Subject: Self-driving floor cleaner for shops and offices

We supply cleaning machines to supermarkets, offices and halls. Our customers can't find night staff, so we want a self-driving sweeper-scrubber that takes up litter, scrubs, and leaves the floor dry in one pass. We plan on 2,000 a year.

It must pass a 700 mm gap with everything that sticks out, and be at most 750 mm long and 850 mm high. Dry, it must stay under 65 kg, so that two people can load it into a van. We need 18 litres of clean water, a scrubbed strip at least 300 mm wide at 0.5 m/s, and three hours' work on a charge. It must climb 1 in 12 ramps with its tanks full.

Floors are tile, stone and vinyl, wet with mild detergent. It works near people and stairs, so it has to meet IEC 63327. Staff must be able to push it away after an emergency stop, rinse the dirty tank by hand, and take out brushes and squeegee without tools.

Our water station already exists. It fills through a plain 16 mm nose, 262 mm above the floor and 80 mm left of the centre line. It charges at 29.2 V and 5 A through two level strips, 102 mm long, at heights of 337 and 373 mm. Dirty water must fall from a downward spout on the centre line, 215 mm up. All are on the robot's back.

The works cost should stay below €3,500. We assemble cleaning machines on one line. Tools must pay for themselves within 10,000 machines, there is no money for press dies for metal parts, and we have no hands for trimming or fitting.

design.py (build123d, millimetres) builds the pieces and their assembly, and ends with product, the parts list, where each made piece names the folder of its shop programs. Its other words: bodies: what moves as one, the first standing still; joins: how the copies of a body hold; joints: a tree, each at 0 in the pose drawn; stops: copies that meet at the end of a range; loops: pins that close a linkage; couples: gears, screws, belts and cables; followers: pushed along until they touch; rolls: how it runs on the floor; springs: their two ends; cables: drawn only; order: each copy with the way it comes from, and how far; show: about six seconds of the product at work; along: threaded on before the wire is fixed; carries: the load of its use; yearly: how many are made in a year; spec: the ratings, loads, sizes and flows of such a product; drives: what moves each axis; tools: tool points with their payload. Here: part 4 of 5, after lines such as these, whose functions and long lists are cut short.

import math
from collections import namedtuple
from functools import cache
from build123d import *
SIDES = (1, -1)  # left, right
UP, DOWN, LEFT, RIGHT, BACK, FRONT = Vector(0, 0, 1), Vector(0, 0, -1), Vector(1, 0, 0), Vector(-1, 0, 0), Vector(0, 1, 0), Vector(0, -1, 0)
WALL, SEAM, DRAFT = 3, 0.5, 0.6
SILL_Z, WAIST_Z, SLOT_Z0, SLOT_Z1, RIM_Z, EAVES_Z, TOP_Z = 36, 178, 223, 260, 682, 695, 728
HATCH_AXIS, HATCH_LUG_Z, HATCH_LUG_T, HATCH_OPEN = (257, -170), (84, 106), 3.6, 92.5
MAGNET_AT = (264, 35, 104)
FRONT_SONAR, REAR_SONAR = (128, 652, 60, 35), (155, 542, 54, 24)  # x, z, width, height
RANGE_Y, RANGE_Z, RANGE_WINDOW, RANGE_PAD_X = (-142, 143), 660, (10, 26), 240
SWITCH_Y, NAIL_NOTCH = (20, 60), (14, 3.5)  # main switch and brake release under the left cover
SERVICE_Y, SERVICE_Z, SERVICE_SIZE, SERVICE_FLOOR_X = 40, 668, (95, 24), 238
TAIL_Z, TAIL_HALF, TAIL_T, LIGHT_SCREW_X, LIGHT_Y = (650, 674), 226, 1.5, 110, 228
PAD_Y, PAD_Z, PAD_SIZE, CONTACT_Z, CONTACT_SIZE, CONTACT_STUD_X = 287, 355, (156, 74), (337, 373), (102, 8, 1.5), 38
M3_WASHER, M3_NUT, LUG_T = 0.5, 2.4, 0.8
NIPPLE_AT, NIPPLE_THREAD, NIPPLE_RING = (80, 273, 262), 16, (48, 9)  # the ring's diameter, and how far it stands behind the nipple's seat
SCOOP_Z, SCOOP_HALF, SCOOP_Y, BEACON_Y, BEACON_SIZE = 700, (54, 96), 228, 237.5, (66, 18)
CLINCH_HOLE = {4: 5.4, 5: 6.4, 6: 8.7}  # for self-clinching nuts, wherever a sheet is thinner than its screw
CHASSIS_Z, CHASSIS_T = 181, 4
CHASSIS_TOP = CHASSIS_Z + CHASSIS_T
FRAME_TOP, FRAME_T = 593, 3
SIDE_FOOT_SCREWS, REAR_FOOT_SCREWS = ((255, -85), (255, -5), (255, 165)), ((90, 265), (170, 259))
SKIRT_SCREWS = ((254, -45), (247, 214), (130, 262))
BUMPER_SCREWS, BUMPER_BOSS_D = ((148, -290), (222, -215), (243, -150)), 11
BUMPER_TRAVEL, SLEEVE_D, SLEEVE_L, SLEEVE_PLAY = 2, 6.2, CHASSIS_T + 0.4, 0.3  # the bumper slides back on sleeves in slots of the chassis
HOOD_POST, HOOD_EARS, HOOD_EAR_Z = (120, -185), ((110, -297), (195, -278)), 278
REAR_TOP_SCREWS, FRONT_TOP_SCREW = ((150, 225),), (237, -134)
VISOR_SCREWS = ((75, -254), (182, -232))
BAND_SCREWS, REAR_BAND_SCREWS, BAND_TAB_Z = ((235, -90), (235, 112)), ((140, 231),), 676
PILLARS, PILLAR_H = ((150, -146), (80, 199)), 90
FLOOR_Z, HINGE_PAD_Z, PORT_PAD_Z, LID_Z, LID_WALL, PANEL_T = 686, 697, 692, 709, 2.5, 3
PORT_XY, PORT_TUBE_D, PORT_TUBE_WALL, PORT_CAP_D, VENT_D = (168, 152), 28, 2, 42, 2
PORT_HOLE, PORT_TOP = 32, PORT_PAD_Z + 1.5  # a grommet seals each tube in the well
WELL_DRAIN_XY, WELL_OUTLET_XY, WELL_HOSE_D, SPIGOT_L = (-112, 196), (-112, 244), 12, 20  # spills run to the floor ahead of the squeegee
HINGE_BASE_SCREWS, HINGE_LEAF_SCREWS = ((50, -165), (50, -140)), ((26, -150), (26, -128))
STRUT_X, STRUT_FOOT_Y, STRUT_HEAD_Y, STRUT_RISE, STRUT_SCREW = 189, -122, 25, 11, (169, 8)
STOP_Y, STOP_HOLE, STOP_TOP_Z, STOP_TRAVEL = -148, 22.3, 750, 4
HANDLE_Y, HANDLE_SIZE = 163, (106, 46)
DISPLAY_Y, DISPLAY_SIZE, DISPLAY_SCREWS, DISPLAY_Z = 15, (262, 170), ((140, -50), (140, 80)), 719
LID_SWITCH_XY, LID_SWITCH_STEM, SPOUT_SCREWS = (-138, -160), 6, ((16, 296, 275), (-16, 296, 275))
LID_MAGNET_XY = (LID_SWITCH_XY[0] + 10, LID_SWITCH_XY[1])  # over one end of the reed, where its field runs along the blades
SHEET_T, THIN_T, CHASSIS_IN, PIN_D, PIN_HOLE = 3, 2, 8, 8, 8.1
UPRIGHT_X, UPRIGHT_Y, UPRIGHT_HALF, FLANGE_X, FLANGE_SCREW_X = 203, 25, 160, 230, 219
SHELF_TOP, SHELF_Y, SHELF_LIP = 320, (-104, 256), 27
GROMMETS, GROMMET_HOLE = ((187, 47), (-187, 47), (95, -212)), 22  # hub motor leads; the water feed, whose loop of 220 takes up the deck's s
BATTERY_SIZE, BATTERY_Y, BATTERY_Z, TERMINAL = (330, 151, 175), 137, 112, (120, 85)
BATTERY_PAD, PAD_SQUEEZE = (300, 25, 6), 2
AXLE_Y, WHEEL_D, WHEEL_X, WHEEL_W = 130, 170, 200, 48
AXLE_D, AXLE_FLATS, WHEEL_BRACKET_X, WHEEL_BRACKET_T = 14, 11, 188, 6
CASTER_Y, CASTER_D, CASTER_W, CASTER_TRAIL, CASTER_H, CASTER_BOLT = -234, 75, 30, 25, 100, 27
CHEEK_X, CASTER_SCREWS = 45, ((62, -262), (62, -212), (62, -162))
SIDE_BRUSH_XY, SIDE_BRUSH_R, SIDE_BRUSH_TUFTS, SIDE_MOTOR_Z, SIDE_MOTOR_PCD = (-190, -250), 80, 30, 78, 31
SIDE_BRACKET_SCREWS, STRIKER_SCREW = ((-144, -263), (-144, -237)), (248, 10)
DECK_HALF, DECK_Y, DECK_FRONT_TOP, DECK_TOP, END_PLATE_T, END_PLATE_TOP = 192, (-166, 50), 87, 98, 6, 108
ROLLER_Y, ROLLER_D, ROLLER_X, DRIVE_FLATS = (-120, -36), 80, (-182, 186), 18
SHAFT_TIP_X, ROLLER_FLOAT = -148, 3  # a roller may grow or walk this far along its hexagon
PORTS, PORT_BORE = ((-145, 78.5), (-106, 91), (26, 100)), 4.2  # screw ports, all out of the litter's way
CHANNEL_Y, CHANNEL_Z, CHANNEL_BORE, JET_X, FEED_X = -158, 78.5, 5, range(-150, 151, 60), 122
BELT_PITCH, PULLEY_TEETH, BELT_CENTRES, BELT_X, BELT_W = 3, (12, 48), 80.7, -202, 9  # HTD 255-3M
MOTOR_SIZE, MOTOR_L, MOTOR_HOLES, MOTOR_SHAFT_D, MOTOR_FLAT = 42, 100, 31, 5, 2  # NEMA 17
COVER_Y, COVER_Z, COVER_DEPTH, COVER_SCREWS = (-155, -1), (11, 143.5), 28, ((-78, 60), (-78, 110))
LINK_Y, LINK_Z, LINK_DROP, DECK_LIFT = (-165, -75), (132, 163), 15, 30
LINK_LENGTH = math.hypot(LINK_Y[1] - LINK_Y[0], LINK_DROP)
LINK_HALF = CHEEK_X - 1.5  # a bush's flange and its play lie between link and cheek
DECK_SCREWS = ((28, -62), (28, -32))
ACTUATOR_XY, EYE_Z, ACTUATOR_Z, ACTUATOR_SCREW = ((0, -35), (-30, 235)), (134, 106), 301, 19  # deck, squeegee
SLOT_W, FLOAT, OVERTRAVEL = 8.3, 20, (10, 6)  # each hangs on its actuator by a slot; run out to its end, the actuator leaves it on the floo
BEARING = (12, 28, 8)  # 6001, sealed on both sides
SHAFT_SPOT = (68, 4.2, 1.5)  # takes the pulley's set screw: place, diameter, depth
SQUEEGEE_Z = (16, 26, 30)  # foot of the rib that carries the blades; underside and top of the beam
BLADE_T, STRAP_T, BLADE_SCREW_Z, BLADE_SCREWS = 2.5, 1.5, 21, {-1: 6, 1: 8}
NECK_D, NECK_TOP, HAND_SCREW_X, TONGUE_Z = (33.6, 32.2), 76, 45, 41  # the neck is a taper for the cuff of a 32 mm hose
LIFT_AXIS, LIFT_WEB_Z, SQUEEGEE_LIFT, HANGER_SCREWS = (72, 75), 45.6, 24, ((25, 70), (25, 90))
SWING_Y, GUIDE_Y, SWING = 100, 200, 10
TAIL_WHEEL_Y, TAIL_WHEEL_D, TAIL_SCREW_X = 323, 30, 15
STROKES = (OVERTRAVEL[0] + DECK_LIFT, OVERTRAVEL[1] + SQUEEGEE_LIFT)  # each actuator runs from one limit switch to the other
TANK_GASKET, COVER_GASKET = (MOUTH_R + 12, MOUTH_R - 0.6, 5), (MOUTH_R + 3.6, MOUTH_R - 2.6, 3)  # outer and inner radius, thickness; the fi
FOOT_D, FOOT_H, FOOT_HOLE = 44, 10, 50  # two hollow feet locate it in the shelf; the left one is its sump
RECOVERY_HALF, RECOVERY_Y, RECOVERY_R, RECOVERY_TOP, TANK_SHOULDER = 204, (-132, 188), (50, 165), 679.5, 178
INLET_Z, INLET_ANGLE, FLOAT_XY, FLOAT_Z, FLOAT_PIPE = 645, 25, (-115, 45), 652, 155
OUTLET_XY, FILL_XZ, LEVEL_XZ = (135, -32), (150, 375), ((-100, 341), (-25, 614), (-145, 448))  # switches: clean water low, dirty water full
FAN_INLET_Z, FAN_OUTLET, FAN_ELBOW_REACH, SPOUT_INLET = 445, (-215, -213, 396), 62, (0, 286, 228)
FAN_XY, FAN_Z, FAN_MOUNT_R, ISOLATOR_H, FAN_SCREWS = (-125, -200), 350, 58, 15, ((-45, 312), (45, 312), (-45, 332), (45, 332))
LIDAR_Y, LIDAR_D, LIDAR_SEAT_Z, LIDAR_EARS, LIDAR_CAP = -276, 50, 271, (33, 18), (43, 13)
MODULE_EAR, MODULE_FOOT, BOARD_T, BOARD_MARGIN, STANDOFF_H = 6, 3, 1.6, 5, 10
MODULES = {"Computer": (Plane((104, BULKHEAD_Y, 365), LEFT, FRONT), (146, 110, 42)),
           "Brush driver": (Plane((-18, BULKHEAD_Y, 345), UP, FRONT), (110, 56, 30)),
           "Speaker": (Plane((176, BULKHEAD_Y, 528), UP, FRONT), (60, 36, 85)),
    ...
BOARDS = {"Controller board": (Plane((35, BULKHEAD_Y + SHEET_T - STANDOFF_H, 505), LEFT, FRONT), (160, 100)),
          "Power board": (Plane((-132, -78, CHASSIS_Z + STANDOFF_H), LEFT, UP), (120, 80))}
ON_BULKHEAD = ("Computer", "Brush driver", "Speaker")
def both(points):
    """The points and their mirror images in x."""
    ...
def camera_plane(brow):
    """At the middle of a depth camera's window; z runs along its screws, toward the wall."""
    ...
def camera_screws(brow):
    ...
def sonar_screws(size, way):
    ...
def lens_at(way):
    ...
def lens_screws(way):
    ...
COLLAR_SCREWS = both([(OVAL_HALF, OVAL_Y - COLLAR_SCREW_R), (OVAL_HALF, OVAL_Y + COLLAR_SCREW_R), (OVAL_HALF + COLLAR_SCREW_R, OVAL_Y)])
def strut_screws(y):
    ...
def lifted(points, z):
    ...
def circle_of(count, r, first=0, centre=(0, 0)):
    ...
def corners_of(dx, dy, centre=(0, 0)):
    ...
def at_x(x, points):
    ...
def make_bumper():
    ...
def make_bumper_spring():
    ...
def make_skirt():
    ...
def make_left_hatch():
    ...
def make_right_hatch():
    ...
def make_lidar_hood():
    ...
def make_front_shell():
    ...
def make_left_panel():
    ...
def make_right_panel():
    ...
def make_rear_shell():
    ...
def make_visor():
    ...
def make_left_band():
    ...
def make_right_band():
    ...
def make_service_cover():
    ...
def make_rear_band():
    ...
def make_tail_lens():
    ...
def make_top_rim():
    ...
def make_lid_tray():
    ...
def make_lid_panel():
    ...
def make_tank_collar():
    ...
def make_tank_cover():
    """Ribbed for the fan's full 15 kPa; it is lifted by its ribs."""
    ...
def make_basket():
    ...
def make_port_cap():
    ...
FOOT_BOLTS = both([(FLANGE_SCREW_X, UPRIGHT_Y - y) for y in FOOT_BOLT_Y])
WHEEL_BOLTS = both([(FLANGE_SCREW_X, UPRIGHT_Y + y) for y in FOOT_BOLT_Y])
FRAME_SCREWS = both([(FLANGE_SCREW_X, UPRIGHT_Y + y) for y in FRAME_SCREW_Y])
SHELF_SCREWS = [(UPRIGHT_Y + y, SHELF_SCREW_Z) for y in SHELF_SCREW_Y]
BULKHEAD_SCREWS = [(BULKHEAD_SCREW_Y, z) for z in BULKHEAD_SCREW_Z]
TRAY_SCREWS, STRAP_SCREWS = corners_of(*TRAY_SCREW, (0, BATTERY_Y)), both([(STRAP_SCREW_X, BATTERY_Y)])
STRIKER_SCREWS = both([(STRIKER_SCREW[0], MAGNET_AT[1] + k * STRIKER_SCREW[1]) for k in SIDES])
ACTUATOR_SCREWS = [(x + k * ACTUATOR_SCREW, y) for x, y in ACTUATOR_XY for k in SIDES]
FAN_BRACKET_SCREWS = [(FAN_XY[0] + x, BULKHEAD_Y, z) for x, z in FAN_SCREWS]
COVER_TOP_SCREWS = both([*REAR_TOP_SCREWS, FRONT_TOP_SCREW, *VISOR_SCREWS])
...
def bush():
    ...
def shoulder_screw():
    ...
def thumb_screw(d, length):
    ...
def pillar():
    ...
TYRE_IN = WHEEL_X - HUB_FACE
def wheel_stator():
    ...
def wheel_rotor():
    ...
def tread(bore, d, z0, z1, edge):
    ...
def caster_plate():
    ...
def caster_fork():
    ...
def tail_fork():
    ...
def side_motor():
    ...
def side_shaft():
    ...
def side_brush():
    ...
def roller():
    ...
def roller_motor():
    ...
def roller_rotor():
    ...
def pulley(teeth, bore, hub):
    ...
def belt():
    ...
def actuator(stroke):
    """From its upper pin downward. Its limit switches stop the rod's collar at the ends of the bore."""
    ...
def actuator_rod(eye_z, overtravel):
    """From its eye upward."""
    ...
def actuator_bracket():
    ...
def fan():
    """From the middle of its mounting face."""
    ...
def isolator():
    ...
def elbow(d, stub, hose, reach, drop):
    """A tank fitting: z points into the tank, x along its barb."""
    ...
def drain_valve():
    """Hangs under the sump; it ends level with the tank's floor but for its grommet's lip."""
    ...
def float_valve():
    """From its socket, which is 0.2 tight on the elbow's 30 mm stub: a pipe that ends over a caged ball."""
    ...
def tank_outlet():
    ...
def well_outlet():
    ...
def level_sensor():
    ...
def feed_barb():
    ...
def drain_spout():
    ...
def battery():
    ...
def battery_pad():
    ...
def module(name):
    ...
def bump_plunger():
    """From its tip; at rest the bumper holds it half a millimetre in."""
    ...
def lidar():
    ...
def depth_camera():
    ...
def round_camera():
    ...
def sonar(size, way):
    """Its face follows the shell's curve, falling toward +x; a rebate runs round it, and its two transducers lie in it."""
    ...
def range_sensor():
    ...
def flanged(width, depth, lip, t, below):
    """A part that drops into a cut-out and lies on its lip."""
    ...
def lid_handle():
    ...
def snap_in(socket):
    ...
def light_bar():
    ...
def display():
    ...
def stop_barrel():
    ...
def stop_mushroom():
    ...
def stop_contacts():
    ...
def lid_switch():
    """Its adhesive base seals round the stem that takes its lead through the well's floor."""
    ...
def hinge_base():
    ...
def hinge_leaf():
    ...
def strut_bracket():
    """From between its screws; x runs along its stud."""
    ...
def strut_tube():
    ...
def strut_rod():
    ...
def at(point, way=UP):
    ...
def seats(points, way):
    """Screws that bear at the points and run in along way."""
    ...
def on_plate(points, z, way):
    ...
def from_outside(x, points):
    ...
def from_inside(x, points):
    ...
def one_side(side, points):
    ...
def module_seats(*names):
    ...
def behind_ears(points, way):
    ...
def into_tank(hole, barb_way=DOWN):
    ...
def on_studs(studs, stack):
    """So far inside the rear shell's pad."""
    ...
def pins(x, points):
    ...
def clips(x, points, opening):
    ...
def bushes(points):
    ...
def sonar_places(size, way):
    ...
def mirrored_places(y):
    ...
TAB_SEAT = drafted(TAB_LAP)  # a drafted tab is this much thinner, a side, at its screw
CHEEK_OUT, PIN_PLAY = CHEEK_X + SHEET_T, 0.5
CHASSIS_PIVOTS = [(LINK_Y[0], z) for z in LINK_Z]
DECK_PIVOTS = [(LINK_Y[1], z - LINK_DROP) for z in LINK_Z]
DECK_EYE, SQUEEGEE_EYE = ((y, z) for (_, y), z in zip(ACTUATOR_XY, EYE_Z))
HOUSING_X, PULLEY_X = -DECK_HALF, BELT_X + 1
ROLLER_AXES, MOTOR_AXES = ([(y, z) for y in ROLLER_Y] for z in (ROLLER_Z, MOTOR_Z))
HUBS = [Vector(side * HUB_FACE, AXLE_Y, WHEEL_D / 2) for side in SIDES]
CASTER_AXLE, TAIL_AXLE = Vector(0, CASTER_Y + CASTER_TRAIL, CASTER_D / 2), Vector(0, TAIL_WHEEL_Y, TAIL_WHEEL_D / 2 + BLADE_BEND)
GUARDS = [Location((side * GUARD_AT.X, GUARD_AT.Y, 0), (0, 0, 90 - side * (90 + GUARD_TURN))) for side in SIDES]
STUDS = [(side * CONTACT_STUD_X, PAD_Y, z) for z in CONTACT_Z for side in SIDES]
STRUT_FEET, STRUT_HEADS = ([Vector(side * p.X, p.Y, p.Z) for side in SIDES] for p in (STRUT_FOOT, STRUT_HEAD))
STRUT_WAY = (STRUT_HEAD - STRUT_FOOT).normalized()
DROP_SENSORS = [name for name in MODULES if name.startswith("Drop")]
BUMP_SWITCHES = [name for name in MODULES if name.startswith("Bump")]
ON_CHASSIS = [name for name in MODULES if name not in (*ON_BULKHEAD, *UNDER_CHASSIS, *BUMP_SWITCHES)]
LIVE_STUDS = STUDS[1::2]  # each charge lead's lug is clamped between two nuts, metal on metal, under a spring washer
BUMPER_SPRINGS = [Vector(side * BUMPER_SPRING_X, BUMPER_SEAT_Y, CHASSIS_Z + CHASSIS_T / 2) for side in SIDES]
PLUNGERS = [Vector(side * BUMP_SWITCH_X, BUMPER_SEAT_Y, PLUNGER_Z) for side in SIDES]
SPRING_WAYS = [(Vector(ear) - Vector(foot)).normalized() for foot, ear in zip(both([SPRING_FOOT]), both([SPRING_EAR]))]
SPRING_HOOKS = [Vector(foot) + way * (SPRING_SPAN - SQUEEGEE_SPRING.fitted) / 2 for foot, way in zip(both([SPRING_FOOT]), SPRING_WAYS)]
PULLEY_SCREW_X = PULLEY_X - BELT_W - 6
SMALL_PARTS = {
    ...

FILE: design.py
    "filter": ("Screw M4x6", module_seats("Water filter")),
    "chassis modules": ("Screw M4x8", module_seats(*ON_CHASSIS)),
    "bump switches": ("Screw M4x8", module_seats(*BUMP_SWITCHES)),
    "bulkhead modules": ("Screw M4x8", module_seats(*ON_BULKHEAD)),
    "fan bracket": ("Screw M4x8", seats([Vector(p) + FRONT * SHEET_T for p in FAN_BRACKET_SCREWS], BACK)),
    "strikers": ("Screw M4x6", on_plate(STRIKER_SCREWS, CHASSIS_Z - THIN_T, UP)),
    "battery strap": ("Screw M4x6", on_plate(STRAP_SCREWS, CHASSIS_TOP + THIN_T, DOWN)),
    "tail wheel": ("Screw M4x12", on_plate(TAIL_SCREWS, TONGUE_Z + SHEET_T, DOWN)),
    "tail nuts": ("Lock nut M4", on_plate(TAIL_SCREWS, TONGUE_Z - 2, UP)),
    "bulkhead": ("Screw M4x8", from_outside(UPRIGHT_X + SHEET_T, BULKHEAD_SCREWS)),
    "fan": ("Screw M4x8", on_plate(FAN_MOUNTS, FAN_Z + ISOLATOR_H + 3, DOWN)),
    "side panels": ("Screw M4x8", on_plate(both(SIDE_FOOT_SCREWS), WAIST_Z + TAB_SEAT, UP)),
    "rear shell": ("Screw M4x8", on_plate(both(REAR_FOOT_SCREWS), WAIST_Z + TAB_SEAT, UP) + on_plate(both(REAR_TOP_SCREWS), FRAME_TOP + WALL - TAB_SEAT, DOWN)),
    "front shell": ("Screw M4x8", on_plate(both([FRONT_TOP_SCREW]), FRAME_TOP + WALL - TAB_SEAT, DOWN)),
    "visor": ("Screw M4x8", on_plate(both(VISOR_SCREWS), FRAME_TOP + WALL - TAB_SEAT, DOWN)),
    "skirt": ("Flange screw M4x10", on_plate(both(SKIRT_SCREWS), CHASSIS_Z - 4.5, UP)),
    "blades": ("Screw M4x10", [at(p, -way) for k in SIDES for p, way in blade_screws(k, BLADE_T + STRAP_T)]),
    "housings": ("Screw M4x12", seats(at_x(PLATE_X, HOUSING_SCREWS), LEFT)),
    "roller motors": ("Screw M3x10", seats(at_x(PLATE_X - M3_WASHER, MOTOR_SCREWS), LEFT)),
    "motor washers": ("Washer M3", seats(at_x(PLATE_X, MOTOR_SCREWS), LEFT)),
    "collar": ("Screw M4x12", on_plate(COLLAR_SCREWS, FLOOR_Z + WALL, DOWN)),
    "belt cover": ("Screw M4x35", seats(at_x(PLATE_X - COVER_DEPTH, COVER_SCREWS), LEFT)),
    "caster bracket": ("Screw M5x10", on_plate(both(CASTER_SCREWS), CHASSIS_Z - SHEET_T, UP)),
    "side brush bracket": ("Screw M5x10", on_plate(SIDE_BRACKET_SCREWS, CHASSIS_Z - SHEET_T, UP)),
    "battery tray": ("Screw M5x10", on_plate(TRAY_SCREWS, CHASSIS_Z - SHEET_T, UP)),
    "hanger": ("Screw M5x8", on_plate(both(HANGER_SCREWS), BATTERY_Z - 2 * SHEET_T, UP)),
    "deck bracket": ("Screw M5x8", on_plate(both(DECK_SCREWS), DECK_TOP + SHEET_T, DOWN)),
    "shelf": ("Screw M5x8", from_outside(UPRIGHT_X + SHEET_T, SHELF_SCREWS)),
    "top frame": ("Screw M5x8", on_plate(FRAME_SCREWS, FRAME_TOP, DOWN)),
    "hatch posts": ("Screw M5x10", on_plate(both([HATCH_AXIS]), CHASSIS_TOP, DOWN)),
    "rim": ("Screw M5x10", on_plate(both(PILLARS), FLOOR_Z, DOWN)),
    "drive plate": ("Screw M5x16", seats(at_x(PLATE_X, PORTS), LEFT)),
    "caster": ("Screw M6x12", on_plate(CASTER_BOLTS, CASTER_H - 3, UP)),
    "uprights": ("Screw M6x12", on_plate(FOOT_BOLTS, CHASSIS_TOP + SHEET_T, DOWN)),
    "wheel brackets": ("Screw M6x16", on_plate(WHEEL_BOLTS, CHASSIS_TOP + SHEET_T, DOWN)),
    "idler stubs": ("Screw M6x16", seats(at_x(-PLATE_X, ROLLER_AXES), RIGHT)),
    "lidar": ("Tapping screw 3.5x9.5", behind_ears(lifted(corners_of(*LIDAR_EARS, (0, LIDAR_Y)), LIDAR_SEAT_Z), DOWN)),
    "display": ("Tapping screw 3.5x9.5", on_plate(both(DISPLAY_SCREWS), DISPLAY_Z + 2, DOWN)),
    "hood ears": ("Tapping screw 3.5x13", behind_ears(lifted(both(HOOD_EARS), HOOD_EAR_Z), FRONT)),
    "hood posts": ("Tapping screw 3.5x13", on_plate(both([HOOD_POST]), CHASSIS_Z, UP)),
    "bumper camera": ("Tapping screw 3.5x13", behind_ears(camera_screws(False), UP)),
    "visor sensors": ("Tapping screw 3.5x13", behind_ears([*camera_screws(True), *sonar_screws(FRONT_SONAR, -1), *lens_screws(-1)], FRONT)),
    "rear sensors": ("Tapping screw 3.5x13", behind_ears([*SPOUT_SCREWS, *sonar_screws(REAR_SONAR, 1), *lens_screws(1)], BACK)),
    "light bar": ("Tapping screw 3.5x13", behind_ears(both([(LIGHT_SCREW_X, LIGHT_Y, sum(TAIL_Z) / 2)]), BACK)),
    "bands": ("Tapping screw 3.5x13", on_plate(both([*BAND_SCREWS, *REAR_BAND_SCREWS]), BAND_TAB_Z + TAB_SEAT, UP)),
    "under the lid": ("Tapping screw 3.5x13", behind_ears(lifted([*both(HINGE_LEAF_SCREWS), *strut_screws(STRUT_HEAD_Y)], LID_Z), UP)),
    "in the well": ("Tapping screw 3.5x13", behind_ears(lifted(both(HINGE_BASE_SCREWS), HINGE_PAD_Z) + lifted(strut_screws(STRUT_FOOT_Y), FLOOR_Z), DOWN)),
    "bumper": ("Tapping screw 4.2x16", on_plate(both(BUMPER_SCREWS), CHASSIS_TOP - SLEEVE_L - 1, UP)),
    "bumper sleeves": ("Bumper sleeve", on_plate(both(BUMPER_SCREWS), CHASSIS_TOP, DOWN)),
    "tip guards": ("Tapping screw 4.8x25", on_plate(GUARD_SCREWS, SQUEEGEE_Z[1], UP)),
    "channel plugs": ("Plug M6x6", from_outside(DECK_HALF - 0.5, [(CHANNEL_Y, CHANNEL_Z)])),
    "pulleys": ("Set screw M4x6", seats([(PULLEY_SCREW_X, y, z - r - 6) for axes, r in ((ROLLER_AXES, BEARING[0] / 2 - SHAFT_SPOT[2]), (MOTOR_AXES, MOTOR_FLAT)) for y, z in axes], UP)),
    "idler plate": ("Thumb screw M5", seats(at_x(-PLATE_X, PORTS[::2]), RIGHT)),
    "squeegee": ("Thumb screw M6", on_plate(HAND_SCREWS, TONGUE_Z + SHEET_T, DOWN)),
    "swing screws": ("Shoulder screw", on_plate([(0, SWING_Y), (0, GUIDE_Y)], TONGUE_Z + SHEET_T, DOWN)),
    "swing nuts": ("Jam nut M6", on_plate([(0, SWING_Y), (0, GUIDE_Y)], TONGUE_Z, UP)),
    "swing washers": ("Swing washer", on_plate([(0, SWING_Y), (0, GUIDE_Y)], TONGUE_Z + SHEET_T, DOWN)),
    "inserts": ("Insert", on_plate(COLLAR_SCREWS, RECOVERY_TOP, DOWN)),
    "pillars": ("Pillar", on_plate(both(PILLARS), FRAME_TOP, DOWN)),
    "isolators": ("Fan isolator", on_plate(FAN_MOUNTS, FAN_Z, DOWN)),
    "shelf studs": ("Shelf stud", on_plate(ACTUATOR_SCREWS, SHELF_TOP, UP)),
    "actuator brackets": ("Nut M5", on_plate(ACTUATOR_SCREWS, SHELF_TOP - SHEET_T - 3, UP)),
    "chassis nuts": ("Clinch nut M5", on_plate(UNDERSLUNG_SCREWS, CHASSIS_TOP, DOWN)),
    "foot nuts": ("Clinch nut M6", on_plate(FOOT_BOLTS, CHASSIS_Z, UP)),
    "caster nuts": ("Clinch nut M6", on_plate(CASTER_BOLTS, CASTER_H + SHEET_T, DOWN)),

    **{f"upright nuts {k}": ("Clinch nut M5", on_plate(one_side(side, FRAME_SCREWS), FRAME_TOP - FRAME_T - SHEET_T, UP)) for k, side in enumerate(SIDES, 1)},
    "tray nuts": ("Clinch nut M5", on_plate(both(HANGER_SCREWS), BATTERY_Z, DOWN)),
    "hood nuts": ("Clinch nut M5", on_plate(both(DECK_SCREWS), DECK_TOP - 3, UP)),
    "shelf nuts": ("Clinch nut M5", from_inside(UPRIGHT_X - SHEET_T, SHELF_SCREWS)),
    "pillar nuts": ("Clinch nut M5", on_plate(both(PILLARS), FRAME_TOP - FRAME_T, UP)),
    "cover nuts": ("Clinch nut M4", on_plate(COVER_TOP_SCREWS, FRAME_TOP - FRAME_T, UP)),
    "bulkhead nuts": ("Clinch nut M4", from_inside(UPRIGHT_X - SHEET_T, BULKHEAD_SCREWS) + seats([Vector(p) + BACK * SHEET_T for p in BULKHEAD_FACE_SCREWS], FRONT)),
    "isolator nuts": ("Clinch nut M4", on_plate(FAN_MOUNTS, FAN_Z - SHEET_T, UP)),
    "grommets": ("Grommet", on_plate(GROMMETS, CHASSIS_Z, DOWN)),
    "studs": ("Contact stud", [at(Vector(p) + BACK * CONTACT_SIZE[2], FRONT) for p in STUDS]),
    "stud washers": ("Washer M3", on_studs(STUDS, 0)),
    "stud nuts": ("Contact nut", on_studs(STUDS, M3_WASHER)),
    "lugs": ("Cable lug", on_studs(LIVE_STUDS, M3_WASHER + M3_NUT)),
    "lug washers": ("Spring washer", on_studs(LIVE_STUDS, M3_WASHER + M3_NUT + LUG_T)),
    "lug nuts": ("Contact nut", on_studs(LIVE_STUDS, 2 * M3_WASHER + M3_NUT + LUG_T)),
    "frame grommet": ("Frame grommet", on_plate([WELL_DRAIN_XY], FRAME_TOP - FRAME_T, DOWN)),
    "port grommets": ("Port grommet", on_plate(both([PORT_XY]), PORT_PAD_Z, DOWN)),
    "lower link bushes": ("Bush", bushes([CHASSIS_PIVOTS[0], DECK_PIVOTS[0]])),
    "upper link bushes": ("Bush", bushes([CHASSIS_PIVOTS[1], DECK_PIVOTS[1]])),
    "lift frame bushes": ("Bush", bushes([LIFT_AXIS])),
    "chassis pins": ("Long pin", pins(CHEEK_OUT, CHASSIS_PIVOTS)),
    "deck pins": ("Long pin", pins(CHEEK_OUT, DECK_PIVOTS)),
    "deck eye pin": ("Long pin", pins(CHEEK_OUT, [DECK_EYE])),
    "hanger pin": ("Long pin", pins(CHEEK_OUT, [LIFT_AXIS])),
    "squeegee eye pin": ("Middle pin", pins(LINK_HALF, [SQUEEGEE_EYE])),
    "actuator pins": ("Short pin", [at((x + 10, y, ACTUATOR_Z), LEFT) for x, y in ACTUATOR_XY]),
    "chassis clips": ("E-clip", clips(-CHEEK_OUT - PIN_PLAY, CHASSIS_PIVOTS, FRONT)),
    "deck clips": ("E-clip", clips(-CHEEK_OUT - PIN_PLAY, DECK_PIVOTS, BACK)),
    "deck eye clip": ("E-clip", clips(-CHEEK_OUT - PIN_PLAY, [DECK_EYE], FRONT)),
    "hanger clip": ("E-clip", clips(-CHEEK_OUT - PIN_PLAY, [LIFT_AXIS], UP)),
    "squeegee eye clip": ("E-clip", clips(-LINK_HALF - PIN_PLAY, [SQUEEGEE_EYE], FRONT)),
    "actuator clips": ("E-clip", [place for x, y in ACTUATOR_XY for place in clips(x - 10 - PIN_PLAY, [(y, ACTUATOR_Z)], BACK)]),
    "hatch clips": ("E-clip", [Plane((x, y, HATCH_LUG_Z[0] - 0.1), x_dir=FRONT, z_dir=DOWN).location for x, y in both([HATCH_AXIS])])}


def places(piece):
    return [place for name, group in SMALL_PARTS.values() if name == piece for place in group]


def along_x(x, axes, way):
    return [at(p, way) for p in at_x(x, axes)]


BEARINGS = [*along_x(HOUSING_X, ROLLER_AXES, LEFT), *along_x(HOUSING_X + BEARING[2], ROLLER_AXES, LEFT), *along_x(ROLLER_X[1], ROLLER_AXES, RIGHT)]
LINKS = [Location((0, y, z), (-math.degrees(math.asin(LINK_DROP / LINK_LENGTH)), 0, 0)) for y, z in CHASSIS_PIVOTS]

if __name__ == "__main__":
    assembly = Compound(children=[
        Pos() * make_chassis_plate(),  # Chassis plate-1
        *[place * make_upright() for place in mirrored_places(UPRIGHT_Y)],  # Upright
        Pos() * make_bulkhead(),  # Bulkhead-1
        Pos() * make_shelf(),  # Shelf-1
        Pos() * make_top_frame(),  # Top frame-1
        Pos() * make_battery_tray(),  # Battery tray-1
        Pos() * make_battery_strap(),  # Battery strap-1
        *[place * make_wheel_bracket() for place in mirrored_places(AXLE_Y)],  # Wheel bracket
        Pos() * make_caster_bracket(),  # Caster bracket-1
        Pos() * make_side_brush_bracket(),  # Side brush bracket-1
        *[place * make_hatch_striker() for place in mirrored_places(MAGNET_AT[1])],  # Hatch striker
        *[at((x, y, CHASSIS_Z), DOWN) * make_hatch_post() for x, y in both([HATCH_AXIS])],  # Hatch post
        Pos() * make_fan_bracket(),  # Fan bracket-1
        Pos() * make_bumper(),  # Bumper-1
        *[at(seat, BACK) * make_bumper_spring() for seat in BUMPER_SPRINGS],  # Bumper spring
        Pos() * make_skirt(),  # Skirt-1
        Pos() * make_left_hatch(),  # Left hatch-1
        Pos() * make_right_hatch(),  # Right hatch-1
        Pos() * make_lidar_hood(),  # Lidar hood-1
        Pos() * make_front_shell(),  # Front shell-1
        Pos() * make_left_panel(),  # Left panel-1
        Pos() * make_right_panel(),  # Right panel-1
        Pos() * make_rear_shell(),  # Rear shell-1
        Pos() * make_visor(),  # Visor-1
        Pos() * make_left_band(),  # Left band-1
        Pos() * make_right_band(),  # Right band-1
        Pos() * make_rear_band(),  # Rear band-1
        Pos() * make_tail_lens(),  # Tail lens-1
        *[place * Pos(SERVICE_FLOOR_X, 0, SERVICE_Z) * make_service_cover() for place in mirrored_places(SERVICE_Y)],  # Service cover
        Pos() * make_top_rim(),  # Top rim-1
        Pos() * make_lid_tray(),  # Lid tray-1
        Pos() * make_lid_panel(),  # Lid panel-1
        Pos() * make_tank_collar(),  # Tank collar-1
        Pos() * make_tank_cover(),  # Tank cover-1
        Pos() * make_basket(),  # Basket-1
        *[Pos(x, y, PORT_TOP) * make_port_cap() for x, y in both([PORT_XY])],  # Port cap
        Pos() * make_solution_tank(),  # Solution tank-1
        Pos() * make_recovery_tank(),  # Recovery tank-1
        Pos(Z=FLOOR_Z - WALL - TANK_GASKET[2]) * make_tank_gasket(),  # Tank gasket-1
        Pos(Z=FLOOR_Z + WALL) * make_cover_gasket(),  # Cover gasket-1
        *[Pos(x, y, PORT_TOP - FILL_TUBE_LENGTH) * make_fill_tube() for x, y in both([PORT_XY])],  # Fill tube
        at(NIPPLE_AT, BACK) * make_fill_nipple(),  # Fill nipple-1
        Pos() * make_exhaust_duct(),  # Exhaust duct-1
        *[at((0, PAD_Y, z), BACK) * make_contact_strip() for z in CONTACT_Z],  # Contact strip
        BOARDS["Controller board"][0].location * make_controller_board(),  # Controller board-1
        BOARDS["Power board"][0].location * make_power_board(),  # Power board-1
        Pos() * make_deck_hood(),  # Deck hood-1
        Pos() * make_drive_plate(),  # Drive plate-1
        Pos() * make_idler_plate(),  # Idler plate-1
        *[place * make_bearing_housing() for place in along_x(HOUSING_X, ROLLER_AXES, LEFT)],  # Bearing housing
        *[place * make_drive_shaft() for place in along_x(SHAFT_TIP_X, ROLLER_AXES, RIGHT)],  # Drive shaft
        *[place * make_idler_stub() for place in along_x(DECK_HALF, ROLLER_AXES, RIGHT)],  # Idler stub
        Pos() * make_belt_cover(),  # Belt cover-1
        Pos() * make_debris_tray(),  # Debris tray-1
        Pos() * make_deck_bracket(),  # Deck bracket-1
        *[place * make_lift_link() for place in LINKS],  # Lift link
        Pos() * make_squeegee_hanger(),  # Squeegee hanger-1
        Pos() * make_lift_frame(),  # Lift frame-1
        Pos() * make_squeegee_tongue(),  # Squeegee tongue-1
        *[Plane(hook, x_dir=UP - way * way.Z, z_dir=way).location * make_squeegee_spring() for hook, way in zip(SPRING_HOOKS, SPRING_WAYS)],  # Squeegee spring
        Pos() * make_squeegee_body(),  # Squeegee body-1
        Pos() * make_front_blade(),  # Front blade-1
        Pos() * make_rear_blade(),  # Rear blade-1
        Pos() * make_front_strap(),  # Front strap-1
        Pos() * make_rear_strap(),  # Rear strap-1
        *[place * make_tip_guard() for place in GUARDS],  # Tip guard
        *[place * Pos(Z=SQUEEGEE_Z[2] + 0.2) * make_guard_roller() for place in GUARDS],  # Guard roller
        *[at(hub, (hub.X, 0, 0)) * wheel_stator() for hub in HUBS],  # Wheel stator
        *[at(hub, (hub.X, 0, 0)) * wheel_rotor() for hub in HUBS],  # Wheel rotor
        *[at(hub, (hub.X, 0, 0)) * tread(WHEEL_D - 36, WHEEL_D, TYRE_IN, TYRE_IN + WHEEL_W, 10) for hub in HUBS],  # Tyre
        *[at(hub, (-hub.X, 0, 0)) * Pos(Z=WHEEL_BRACKET_T) * nut(AXLE_D, 21, 7) for hub in HUBS],  # Axle nut
        Pos(Y=CASTER_Y) * caster_plate(),  # Caster plate-1
        Pos(Y=CASTER_Y) * caster_fork(),  # Caster fork-1
        at(CASTER_AXLE, LEFT) * tread(10.1, CASTER_D, -CASTER_W / 2, CASTER_W / 2, 6),  # Caster wheel-1
        Pos(Y=TAIL_WHEEL_Y) * tail_fork(),  # Tail fork-1
        at(TAIL_AXLE, LEFT) * tread(5.1, TAIL_WHEEL_D, -7, 7, 3),  # Tail wheel-1
        Pos(*SIDE_BRUSH_XY, SIDE_MOTOR_Z) * side_motor(),  # Side motor-1
        Pos(*SIDE_BRUSH_XY, SIDE_MOTOR_Z) * side_shaft(),  # Side motor shaft-1
        Pos(*SIDE_BRUSH_XY) * side_brush(),  # Side brush-1
        *[place * roller() for place in along_x(ROLLER_X[0], ROLLER_AXES, LEFT)],  # Roller brush
        *[place * roller_motor() for place in along_x(HOUSING_X, MOTOR_AXES, LEFT)],  # Roller motor
        *[place * Rot(Z=180) * roller_rotor() for place in along_x(HOUSING_X, MOTOR_AXES, LEFT)],  # Roller motor rotor
        *[place * pulley(PULLEY_TEETH[0], MOTOR_SHAFT_D, 16) for place in along_x(PULLEY_X, MOTOR_AXES, RIGHT)],  # Motor pulley
        *[place * pulley(PULLEY_TEETH[1], BEARING[0], 28) for place in along_x(PULLEY_X, ROLLER_AXES, RIGHT)],  # Roller pulley
        *[place * belt() for place in along_x(BELT_X - BELT_W, ROLLER_AXES, LEFT)],  # Belt
        *[place * sleeve(BEARING[0], 17.1, BEARING[2]) for place in BEARINGS],  # Bearing inner ring
        *[place * sleeve(17.7, BEARING[1], BEARING[2]) for place in BEARINGS],  # Bearing outer ring
        *[place * sleeve(15, 24, 5) for place in along_x(HOUSING_X + 17.5, ROLLER_AXES, LEFT)],  # Shaft seal
        *[place * sleeve(BEARING[0] + 0.1, 16, HOUSING_X - PULLEY_X) for place in along_x(PULLEY_X, ROLLER_AXES, LEFT)],  # Spacer
        Pos(FEED_X, CHANNEL_Y, DECK_FRONT_TOP) * feed_barb(),  # Feed barb-1
        Pos(*ACTUATOR_XY[0], ACTUATOR_Z) * actuator(STROKES[0]),  # Deck actuator-1
        Pos(*ACTUATOR_XY[1], ACTUATOR_Z) * actuator(STROKES[1]),  # Squeegee actuator-1
        Pos(*ACTUATOR_XY[0], EYE_Z[0]) * actuator_rod(EYE_Z[0], OVERTRAVEL[0]),  # Deck rod-1
        Pos(*ACTUATOR_XY[1], EYE_Z[1]) * actuator_rod(EYE_Z[1], OVERTRAVEL[1]),  # Squeegee rod-1
        *[Pos(x, y, ACTUATOR_Z) * actuator_bracket() for x, y in ACTUATOR_XY],  # Actuator bracket
        Pos(*FAN_XY, FAN_Z + ISOLATOR_H) * fan(),  # Suction fan-1
        into_tank(RECOVERY_HOLES[0]) * elbow(34, 36, 32, 21, 40),  # Inlet elbow-1
        into_tank(RECOVERY_HOLES[1]) * elbow(30, FLOAT_XY[1] - FLOAT_PIPE - RECOVERY_Y[0] + 10, 25, FAN_ELBOW_REACH, 35),  # Fan elbow-1
        Pos(FLOAT_XY[0], FLOAT_XY[1] - FLOAT_PIPE, FLOAT_Z) * float_valve(),  # Float valve-1
        Pos(*FLOAT_XY, FLOAT_Z - 78) * sleeve(55.4, 72, 54),  # Demister-1
        into_tank(RECOVERY_HOLES[2], BACK) * drain_valve(),  # Drain valve-1
        into_tank(SOLUTION_HOLES[3]) * elbow(16, 10, 8, 22, 22),  # Fill elbow-1
        Pos(*OUTLET_XY, SHELF_TOP - FOOT_H) * tank_outlet(),  # Tank outlet-1
        Pos(*WELL_OUTLET_XY, CHASSIS_TOP) * well_outlet(),  # Well outlet-1
        *[into_tank(hole) * level_sensor() for hole in (SOLUTION_HOLES[4], RECOVERY_HOLES[3], SOLUTION_HOLES[5])],  # Level sensor
        Pos() * drain_spout(),  # Drain spout-1
        at(NIPPLE_AT, FRONT) * Pos(Z=WALL) * nut(NIPPLE_THREAD, 24, 8),  # Nipple nut-1
        Pos(0, BATTERY_Y, BATTERY_Z) * battery(),  # Battery-1
        Pos(0, BATTERY_Y, BATTERY_Z + BATTERY_SIZE[2] - PAD_SQUEEZE) * battery_pad(),  # Battery pad-1
        MODULES["Computer"][0].location * module("Computer"),  # Computer-1
        MODULES["Brush driver"][0].location * module("Brush driver"),  # Brush driver-1
        MODULES["Speaker"][0].location * module("Speaker"),  # Speaker-1
        MODULES["Wheel driver"][0].location * module("Wheel driver"),  # Wheel driver-1
        MODULES["Contactor"][0].location * module("Contactor"),  # Contactor-1
        MODULES["Fuse holder"][0].location * module("Fuse holder"),  # Fuse holder-1
        MODULES["Pump"][0].location * module("Pump"),  # Pump-1
        MODULES["Water valve"][0].location * module("Water valve"),  # Water valve-1
        MODULES["Water filter"][0].location * module("Water filter"),  # Water filter-1
        *[MODULES[name][0].location * module(BUMP_SWITCHES[0]) for name in BUMP_SWITCHES],  # Bump switch
        *[at(tip, BACK) * bump_plunger() for tip in PLUNGERS],  # Bump plunger
        *[MODULES[name][0].location * module(DROP_SENSORS[0]) for name in DROP_SENSORS],  # Drop sensor
        Pos(0, LIDAR_Y, LIDAR_SEAT_Z) * lidar(),  # Lidar-1
        *[camera_plane(brow).location * depth_camera() for brow in (False, True)],  # Depth camera
        *[at(lens_at(way), BACK * way) * round_camera() for way in (-1, 1)],  # Camera
        *[place * sonar(FRONT_SONAR, -1) for place in sonar_places(FRONT_SONAR, -1)],  # Front sonar
        *[place * sonar(REAR_SONAR, 1) for place in sonar_places(REAR_SONAR, 1)],  # Rear sonar
        *[at((side * RANGE_PAD_X, y, RANGE_Z), LEFT * side) * range_sensor() for side in SIDES for y in RANGE_Y],  # Range sensor
        Pos(0, BEACON_Y, SCOOP_Z) * flanged(BEACON_SIZE[0] - 6.2, BEACON_SIZE[1] - 6.2, 3, 1, 8),  # Dock sensor-1
        at((0, LIGHT_Y, sum(TAIL_Z) / 2), BACK) * light_bar(),  # Light bar-1
        at((SERVICE_FLOOR_X, SWITCH_Y[0], SERVICE_Z), LEFT) * snap_in(False),  # Main switch-1
        at((SERVICE_FLOOR_X, SWITCH_Y[1], SERVICE_Z), LEFT) * snap_in(False),  # Release switch-1
        at((-SERVICE_FLOOR_X, SERVICE_Y, SERVICE_Z), RIGHT) * snap_in(True),  # Service socket-1
        Pos() * display(),  # Display-1
        Pos(0, HANDLE_Y, TOP_Z) * lid_handle(),  # Lid handle-1
        Pos(0, STOP_Y, TOP_Z) * stop_barrel(),  # Stop barrel-1
        Pos(0, STOP_Y, TOP_Z) * stop_mushroom(),  # Stop button-1
        Pos(0, STOP_Y, TOP_Z) * stop_contacts(),  # Stop contacts-1
        Pos(*LID_SWITCH_XY, FLOOR_Z) * lid_switch(),  # Lid switch-1
        *[place * rod(10, 3) for place in (*(at(p, (p[0], 0, 0)) for p in both([MAGNET_AT])), Pos(*LID_MAGNET_XY, LID_Z + LID_WALL))],  # Magnet
        Pos() * hinge_base(),  # Hinge base-1
        Pos() * hinge_leaf(),  # Hinge leaf-1
        *[Plane((side * STRUT_SCREW[0], y, z), LEFT * side, way).location * strut_bracket() for y, z, way in ((STRUT_FOOT_Y, FLOOR_Z, UP), (STRUT_HEAD_Y, LID_Z, DOWN)) for side in SIDES],  # Strut bracket
        *[at(foot, STRUT_WAY) * strut_tube() for foot in STRUT_FEET],  # Strut tube
        *[at(foot, STRUT_WAY) * strut_rod() for foot in STRUT_FEET],  # Strut rod
        *[place * screw("ISO7380", 3, 6) for place in places("Screw M3x6")],  # Screw M3x6
        *[place * screw("ISO7380", 3, 8) for place in places("Screw M3x8")],  # Screw M3x8
        *[place * screw("ISO7380", 3, 10) for place in places("Screw M3x10")],  # Screw M3x10
        *[place * screw("ISO7380", 4, 6) for place in places("Screw M4x6")],  # Screw M4x6
        *[place * screw("ISO7380", 4, 8) for place in places("Screw M4x8")],  # Screw M4x8
        *[place * screw("ISO7380", 4, 10) for place in places("Screw M4x10")],  # Screw M4x10
        *[place * screw("ISO7380", 4, 12) for place in places("Screw M4x12")],  # Screw M4x12
        *[place * screw("ISO7380", 4, 35) for place in places("Screw M4x35")],  # Screw M4x35
        *[place * screw("ISO7380", 5, 8) for place in places("Screw M5x8")],  # Screw M5x8
        *[place * screw("ISO7380", 5, 10) for place in places("Screw M5x10")],  # Screw M5x10
        *[place * screw("ISO7380", 5, 16) for place in places("Screw M5x16")],  # Screw M5x16
        *[place * screw("ISO7380", 6, 12) for place in places("Screw M6x12")],  # Screw M6x12
        *[place * screw("ISO7380", 6, 16) for place in places("Screw M6x16")],  # Screw M6x16
        *[place * flange_screw(4, 10) for place in places("Flange screw M4x10")],  # Flange screw M4x10
        *[place * screw("TAPPING", 3.5, 9.5) for place in places("Tapping screw 3.5x9.5")],  # Tapping screw 3.5x9.5
        *[place * screw("TAPPING", 3.5, 13) for place in places("Tapping screw 3.5x13")],  # Tapping screw 3.5x13
        *[place * screw("TAPPING", 4.2, 16) for place in places("Tapping screw 4.2x16")],  # Tapping screw 4.2x16
        *[place * screw("TAPPING", 4.8, 25) for place in places("Tapping screw 4.8x25")],  # Tapping screw 4.8x25
        *[place * set_screw(6, 6) for place in places("Plug M6x6")],  # Plug M6x6
        *[place * set_screw(4, 6) for place in places("Set screw M4x6")],  # Set screw M4x6
        *[place * thumb_screw(5, 16) for place in places("Thumb screw M5")],  # Thumb screw M5
        *[place * thumb_screw(6, 16) for place in places("Thumb screw M6")],  # Thumb screw M6
        *[place * shoulder_screw() for place in places("Shoulder screw")],  # Shoulder screw
        *[place * sleeve(8.4, 16, 1.6) for place in places("Swing washer")],  # Swing washer
        *[place * insert() for place in places("Insert")],  # Insert
        *[place * sleeve(3, 4.2, STANDOFF_H) for place in places("Standoff")],  # Standoff
        *[place * pillar() for place in places("Pillar")],  # Pillar
        *[place * isolator() for place in places("Fan isolator")],  # Fan isolator
        *[place * rod(5, 12) for place in places("Shelf stud")],  # Shelf stud
        *[place * nut(5, 8, 4.7) for place in places("Nut M5")],  # Nut M5
        *[place * nut(4, 7, 5) for place in places("Lock nut M4")],  # Lock nut M4
        *[place * nut(6, 10, 3.2) for place in places("Jam nut M6")],  # Jam nut M6
        *[place * clinch_nut(4) for place in places("Clinch nut M4")],  # Clinch nut M4
        *[place * clinch_nut(5) for place in places("Clinch nut M5")],  # Clinch nut M5
        *[place * clinch_nut(6) for place in places("Clinch nut M6")],  # Clinch nut M6
        *[place * grommet(CHASSIS_T) for place in places("Grommet")],  # Grommet
        *[place * grommet(FRAME_T) for place in places("Frame grommet")],  # Frame grommet
        *[place * rod(3, 12) for place in places("Contact stud")],  # Contact stud
        *[place * nut(3, 5.5, M3_NUT) for place in places("Contact nut")],  # Contact nut
        *[place * sleeve(3.2, 7, M3_WASHER) for place in places("Washer M3")],  # Washer M3
        *[place * sleeve(3.2, 7, M3_WASHER) for place in places("Spring washer")],  # Spring washer
        *[place * cable_lug() for place in places("Cable lug")],  # Cable lug
        *[place * port_grommet() for place in places("Port grommet")],  # Port grommet
        *[place * bumper_sleeve() for place in places("Bumper sleeve")],  # Bumper sleeve
        *[place * bush() for place in places("Bush")],  # Bush
        *[place * clevis_pin(2 * CHEEK_OUT + PIN_PLAY) for place in places("Long pin")],  # Long pin
        *[place * clevis_pin(2 * LINK_HALF + PIN_PLAY) for place in places("Middle pin")],  # Middle pin
        *[place * clevis_pin(20 + PIN_PLAY) for place in places("Short pin")],  # Short pin
        *[place * e_clip() for place in places("E-clip")],  # E-clip
    ])


# ---------------------------------------------------------------- The product

BLUE, BLACK, GLOSS, STEEL, GRAPHITE, ALLOY = "#a9c8ea paint", "#1b1b1d plastic", "#111113 plastic", "stainless steel", "#202022 paint", "aluminium"
SHEET_STEEL, SHEET_ALLOY, STAINLESS = "mild steel S235", "aluminium 5052-H32", "stainless steel 304"


def made(material, finish, *names):
    return {name: {"folder": name.lower().replace(" ", "_"), "material": material, "finish": finish} for name in names}


def bought(name, material, finish, grams, *threads):
    return {"bought": name, "material": material, "finish": finish, "grams": grams, **({"threads": list(threads)} if threads else {})}


def thread(male, d, pitch, z0, z1, x=0, y=0):
    return {"male": male, "d": d, "pitch": pitch, "from": [x, y, z0], "to": [x, y, z1]}


def hub_thread(bore, hub):
    return {"male": False, "d": 4, "pitch": 0.7, "from": [0, bore / 2, BELT_W + 6], "to": [0, hub / 2, BELT_W + 6]}


HUB_MOTOR = "brushless hub motor 170 x 48, 24 V 150 W, with Hall sensors, 1024-line encoder and spring-applied brake"
CASTER, TAIL_CASTOR = "swivel castor 75 x 30, double ball race, 100 kg", "fixed castor 30 x 14"

SIDE_MOTOR, ROLLER_MOTOR = "gearmotor 37, 24 V 12 W, 30:1, sealed hexagon shaft", "brushless motor NEMA 17 x 100, 24 V 75 W, 3000 rpm, with Hall sensors"
SEALED_BEARING = "ball bearing 6001-2RS, 12 x 28 x 8"
DECK_ACTUATOR, SQUEEGEE_ACTUATOR = (f"linear actuator 24 V 20 W, 300 N, {stroke} mm stroke, self-locking, with limit switches" for stroke in STROKES)
BUMP_SWITCH = "sealed plunger microswitch 24 V, normally closed, 0.5 N, opens 1 mm in, 3 mm overtravel"
STRUT, HINGE, STOP = "gas spring 20 N, 66 mm stroke, with stud brackets", "torque hinge 114, 1 N m, with cable opening", "emergency stop button 22 mm, twist release, 2 NC, 24 V"

PIECES = {
    **made(SHEET_STEEL, GRAPHITE, "Chassis plate", "Wheel bracket", "Caster bracket", "Side brush bracket", "Hatch striker", "Battery strap", "Deck bracket", "Lift link", "Squeegee hanger", "Lift frame"),
    **made(SHEET_ALLOY, ALLOY, "Upright", "Bulkhead", "Shelf", "Top frame", "Battery tray", "Fan bracket"),
    **made(SHEET_ALLOY, "black anodised aluminium", "Drive plate", "Idler plate"),
    **made(STAINLESS, STEEL, "Front strap", "Rear strap", "Squeegee spring", "Bumper spring"),
    **made(STAINLESS, GRAPHITE, "Squeegee tongue"),
    **made("stainless steel 303", STEEL, "Hatch post", "Drive shaft", "Idler stub"),
    **made("aluminium 6061-T6", ALLOY, "Bearing housing"),
    **made("aluminium 6063-T6", "black anodised aluminium", "Deck hood"),
    **made("aluminium A356", GRAPHITE, "Squeegee body"),
    "Fill nipple": {**made("brass C360", "brass", "Fill nipple")["Fill nipple"], "threads": [thread(True, NIPPLE_THREAD, 1.5, -2.5, -14)]},
    **made("copper", "nickel", "Contact strip"),
    **made("ABS", BLUE, "Front shell", "Left panel", "Right panel", "Rear shell", "Top rim"),
    **made("ABS", BLACK, "Bumper", "Skirt", "Left hatch", "Right hatch", "Lidar hood", "Lid tray", "Tip guard", "Belt cover"),
    **made("PC-ABS", GLOSS, "Visor", "Left band", "Right band", "Rear band"),
    **made("PC", "#c01818 plastic", "Tail lens"),
    **made("PC", "clear", "Tank cover"),
    **made("acrylic", GLOSS, "Lid panel"),
    **made("PP", BLACK, "Tank collar", "Basket", "Debris tray"),
    **made("PP", "#8fb0d8 plastic", "Guard roller"),
    **made("TPE", BLACK, "Service cover", "Port cap", "Exhaust duct"),
    **made("HDPE", "#e4e4de plastic", "Solution tank"),
    **made("HDPE", BLACK, "Recovery tank", "Fill tube"),
    **made("foam", "black rubber", "Tank gasket", "Cover gasket"),  # closed-cell EPDM: 600 N squeeze the first, the vacuum the second
    **made("rubber NR", "black rubber", "Front blade", "Rear blade"),
    **made("FR4", "green plastic", "Controller board", "Power board"),
    "Wheel stator": bought(HUB_MOTOR, "steel", "zinc steel", 1400, thread(True, AXLE_D, 1.5, -WHEEL_BRACKET_T, -16)),
    "Wheel rotor": bought(HUB_MOTOR, "aluminium", GRAPHITE, 1100),
    "Tyre": bought(HUB_MOTOR, "rubber", "black rubber", 450),
    "Axle nut": {"bought": "ISO4035 M14x1.5"},
    "Caster plate": bought(CASTER, "stainless steel", "blackened steel", 170),
    "Caster fork": bought(CASTER, "stainless steel", "blackened steel", 180),
    "Caster wheel": bought(CASTER, "polyurethane", BLACK, 140),
    "Tail fork": bought(TAIL_CASTOR, "stainless steel", "blackened steel", 25),
    "Tail wheel": bought(TAIL_CASTOR, "polyurethane", BLACK, 11),
    "Side motor": bought(SIDE_MOTOR, "steel", "zinc steel", 260, *(thread(False, 3, 0.5, 0, 6.5, *p) for p in circle_of(4, SIDE_MOTOR_PCD / 2, 45))),
    "Side motor shaft": bought(SIDE_MOTOR, "steel", "zinc steel", 20),
    "Side brush": bought("side brush 160, nylon tufts, hexagon socket with magnet", "PA6", BLACK, 110),
    "Roller brush": bought("roller brush 80 x 368, nylon tufts, hexagon socket", "PP", BLACK, 380),
    "Roller motor": bought(ROLLER_MOTOR, "aluminium", GRAPHITE, 560, *(thread(False, 3, 0.5, 0, 6, *p) for p in corners_of(MOTOR_HOLES / 2, MOTOR_HOLES / 2))),
    "Roller motor rotor": bought(ROLLER_MOTOR, "steel", STEEL, 190),
    "Motor pulley": bought("timing pulley HTD 3M, 12 teeth, 9 wide, bore 5", "aluminium", ALLOY, 6, hub_thread(MOTOR_SHAFT_D, 16)),
    "Roller pulley": bought("timing pulley HTD 3M, 48 teeth, 9 wide, bore 12", "aluminium", ALLOY, 55, hub_thread(BEARING[0], 28)),
    "Belt": bought("timing belt HTD 255-3M-9", "rubber", "black rubber", 7),
    "Bearing inner ring": bought(SEALED_BEARING, "stainless steel", STEEL, 8),
    "Bearing outer ring": bought(SEALED_BEARING, "stainless steel", STEEL, 14),
    "Shaft seal": bought("radial shaft seal 15 x 24 x 5 NBR", "rubber NBR", "black rubber", 3),
    "Spacer": bought("spacer 12 x 16 x 9", "stainless steel", STEEL, 6),
    "Feed barb": bought("hose barb M5 for 6 mm", "brass", "nickel", 4, thread(True, 5, 0.8, 0, -4)),
    "Deck actuator": bought(DECK_ACTUATOR, "aluminium", ALLOY, 420),
    "Squeegee actuator": bought(SQUEEGEE_ACTUATOR, "aluminium", ALLOY, 420),
    "Deck rod": bought(DECK_ACTUATOR, "hardened steel", "chrome", 55),
    "Squeegee rod": bought(SQUEEGEE_ACTUATOR, "hardened steel", "chrome", 65),
    "Actuator bracket": bought("clevis bracket for 8 mm pin", "steel", "zinc steel", 45),
    "Suction fan": bought("brushless bypass suction fan 24 V 250 W, 15 kPa, with driver, tacho output and muffler", "PA6-GF30", BLACK, 1000),
    "Fan isolator": bought("rubber bobbin mount 14 x 15, M4", "rubber", "black rubber", 7, thread(True, 4, 0.7, 0, -6), thread(False, 4, 0.7, ISOLATOR_H, ISOLATOR_H - 6)),
    "Inlet elbow": bought("spin-weld tank elbow 34 for 32 mm hose", "HDPE", BLACK, 30),
    "Fan elbow": bought("spin-weld tank elbow 30 for 25 mm hose", "HDPE", BLACK, 32),
    "Fill elbow": bought("spin-weld tank elbow 16 for 8 mm tube, with check valve", "HDPE", BLACK, 8),
    "Float valve": bought("caged ball float shut-off 56, with push-fit socket", "PP", BLACK, 90),
    "Drain valve": bought("solenoid drain valve 24 V 8 W, normally closed, with push-in sealing grommet, for 19 mm hose", "PP", BLACK, 190),
    "Demister": bought("open-cell foam filter sleeve 56 x 72 x 54", "foam", "black rubber", 4),
    "Tank outlet": bought("spin-weld tank outlet 16 with 6 mm barb", "HDPE", BLACK, 5),
    "Water filter": bought("in-line strainer 80 mesh with screw-off bowl and shut-off tap, 6 mm barbs", "PP", "#e4e4de plastic", 60),
    "Well outlet": bought("snap-in drain fitting for 12 mm hose", "PP", BLACK, 3),
    "Port grommet": bought("rubber grommet 28 for a 32 hole", "rubber EPDM", "black rubber", 3),
    "Level sensor": bought("float level switch 16 mm, 24 V, with push-in sealing grommet", "PP", BLACK, 14),
    "Drain spout": bought("drop-ear elbow for 19 mm hose", "PP", BLACK, 16),
    "Nipple nut": {"bought": "ISO4035 M16x1.5"},
    "Battery": bought("LiFePO4 battery 25.6 V 40 Ah with BMS protection, thermistor and charge gauge on CAN", "ABS", "#2b3a55 plastic", 9000),
    "Battery pad": bought("self-adhesive foam strip 25 x 6", "foam", "black rubber", 6),
    "Computer": bought("navigation computer 12 V 20 W with Wi-Fi and 4G", "aluminium", GRAPHITE, 650),
    "Brush driver": bought("dual brushless motor driver 24 V 2 x 8 A, CAN", "aluminium", ALLOY, 190),
    "Wheel driver": bought("dual servo driver 24 V 2 x 15 A, CAN, with safe torque off, brake outputs and a brake release input", "aluminium", GRAPHITE, 260),
    "Speaker": bought("boxed speaker 8 ohm 5 W", "ABS", BLACK, 110),
    "Contactor": bought("contactor 24 V coil 2 W, 50 A", "PA6", BLACK, 130),
    "Fuse holder": bought("MIDI fuse holder with fuse 40 A 32 V", "PA6", BLACK, 35),
    "Pump": bought("diaphragm pump 24 V 10 W, 0.5 l/min", "PP", BLACK, 320),
    "Water valve": bought("solenoid valve 24 V 4 W, normally closed", "PP", BLACK, 85),
    "Drop sensor": bought("laser drop sensor 12 V 0.3 W, slanted beam, RS-485", "ABS", BLACK, 12),
    "Bump switch": bought(BUMP_SWITCH, "PA6", BLACK, 9),
    "Bump plunger": bought(BUMP_SWITCH, "acetal", "#d02a24 plastic", 0.3),
    "Bumper sleeve": bought("flanged spacer 4.3 x 6.2 x 4.4", "acetal", "#d9d2b0 plastic", 0.3),
    "Lidar": bought("2D lidar 12 V 3 W, 25 m", "PC", GLOSS, 150),
    "Depth camera": bought("depth camera USB 5 V 2 W", "aluminium", "#2a2d33 plastic", 55),
    "Camera": bought("wide-angle camera module USB 5 V 1 W", "ABS", "#2a2d33 plastic", 18),
    "Front sonar": bought("ultrasonic sensor 58 x 33, 12 V 0.2 W, RS-485", "ABS", GLOSS, 28),
    "Rear sonar": bought("ultrasonic sensor 52 x 22, 12 V 0.2 W, RS-485", "ABS", GLOSS, 20),
    "Range sensor": bought("time-of-flight range sensor 12 V 0.2 W, RS-485", "PC", "#050506 plastic", 5),
    "Dock sensor": bought("infrared docking receiver 12 V 0.1 W", "PC", GLOSS, 6),
    "Light bar": bought("LED light bar red 12 V 2 W", "aluminium", ALLOY, 30),
    "Main switch": {"bought": "SWITCH rocker"},
    "Release switch": bought("snap-in rocker switch 19 x 13, 24 V, springs back to off", "PA6", BLACK, 5),
    "Service socket": bought("snap-in USB socket 5 V", "PA6", BLACK, 5),
    "Display": bought("touch display 11.6 inch 12 V 6 W", "glass", GLOSS, 420),
    "Lid handle": bought("recessed pull handle 112 x 52", "ABS", BLACK, 22),
    "Stop barrel": bought(STOP, "PA6", BLACK, 10, thread(True, 22, 1, -PANEL_T, -14)),
    "Stop button": bought(STOP, "PA6", "#d02a24 plastic", 10),
    "Stop contacts": bought(STOP, "PA6", BLACK, 18, thread(False, 22, 1, -PANEL_T, -15)),
    "Lid switch": bought("potted reed switch 24 V, with self-adhesive sealing base", "ABS", BLACK, 6),
    "Magnet": {"bought": "MAGNET 10x3"},
    "Hinge base": bought(HINGE, "steel", "blackened steel", 100),
    "Hinge leaf": bought(HINGE, "steel", "blackened steel", 50),
    "Strut bracket": bought(STRUT, "stainless steel", STEEL, 16),
    "Strut tube": bought(STRUT, "steel", GRAPHITE, 48),
    "Strut rod": bought(STRUT, "steel", "chrome", 28),
    **{name: {"bought": name.replace("Screw", "ISO7380").replace("Tapping screw", "TAPPING"), "finish": STEEL} for name, _ in SMALL_PARTS.values() if name.startswith(("Screw", "Tapping"))},
    "Flange screw M4x10": bought("hexagon socket button head screw with flange ISO 7380-2 M4x10", "stainless steel", STEEL, 1.6, thread(True, 4, 0.7, 0, -10)),
    "Plug M6x6": bought("hexagon socket pipe plug DIN 906 M6, with sealant", "brass", "brass", 1, thread(True, 6, 1, 0, -6)),
    "Set screw M4x6": {"bought": "ISO4026 M4x6"},
    "Thumb screw M5": bought("star knob screw M5x16", "stainless steel", BLACK, 8, thread(True, 5, 0.8, 0, -16)),
    "Thumb screw M6": bought("star knob screw M6x16", "stainless steel", BLACK, 12, thread(True, 6, 1, 0, -16)),
    "Shoulder screw": bought("shoulder screw DIN 923 M6x6", "stainless steel", STEEL, 7, thread(True, 6, 1, 0, -9)),
    "Swing washer": {"bought": "NYLON M8"},
    "Insert": bought("knurled heat-set insert M4, flanged, closed end", "brass", "brass", 2.5, thread(False, 4, 0.7, FLOOR_Z - WALL - RECOVERY_TOP, -4.5)),
    "Standoff": {"bought": "STANDOFF M3x10"},
    "Pillar": bought("hexagon spacer M5 x 90, male-female", "aluminium", ALLOY, 21, thread(True, 5, 0.8, 0, -7), thread(False, 5, 0.8, PILLAR_H, PILLAR_H - 10)),
    "Shelf stud": bought("self-clinching flush stud M5 x 12 for 3 mm sheet", "stainless steel", STEEL, 2, thread(True, 5, 0.8, SHEET_T + 0.5, 12)),
    "Nut M5": {"bought": "ISO4032 M5", "finish": STEEL},
    "Lock nut M4": {"bought": "ISO10511 M4", "finish": STEEL},
    "Jam nut M6": {"bought": "ISO4035 M6", "finish": STEEL},
    **{f"Clinch nut M{d}": {"bought": f"CLINCH M{d}", "finish": STEEL} for d in CLINCH_HOLE},
    "Grommet": bought("snap-in cable grommet 16 for a 22 hole", "PA6", BLACK, 1.5),
    "Frame grommet": bought("snap-in cable grommet 16 for a 22 hole in 3 mm sheet", "PA6", BLACK, 1.5),
    "Contact stud": {"bought": "STUD M3x12"},
    "Washer M3": {"bought": "ISO7089 M3"},
    "Spring washer": {"bought": "DIN137 M3"},
    "Cable lug": bought("crimp ring terminal M3 for 2.5 mm2", "copper", "nickel", 1),
    "Contact nut": {"bought": "ISO4032 M3"},
    "Bush": bought("flanged polymer bush 8 x 10 x 4", "acetal", "#d9d2b0 plastic", 0.4),
    "Long pin": bought("grooved clevis pin 8 x 100", "stainless steel", STEEL, 42),
    "Middle pin": bought("grooved clevis pin 8 x 92", "stainless steel", STEEL, 39),
    "Short pin": bought("grooved clevis pin 8 x 24", "stainless steel", STEEL, 12),
    "E-clip": {"bought": "DIN6799 7", "finish": STEEL}}


def copies(*groups):
    """The names of the small parts that serve at these places."""
    count, names = {}, {}
    for group, (piece, spots) in SMALL_PARTS.items():
        first = count.get(piece, 0) + 1
        count[piece] = first + len(spots) - 1
        names[group] = [f"{piece}-{k}" for k in range(first, count[piece] + 1)]
    return [name for group in groups for name in names[group]]


def numbered(numbers, *pieces):
    return [f"{piece}-{k}" for piece in pieces for k in numbers]


def one(*pieces):
    return numbered([1], *pieces)


def two(*pieces):
    return numbered([1, 2], *pieces)


HANDS, ENDS = (("left", 1), ("right", 2)), (("front", 1), ("rear", 2))
LIFTS = (("deck", 1), ("squeegee", 2))
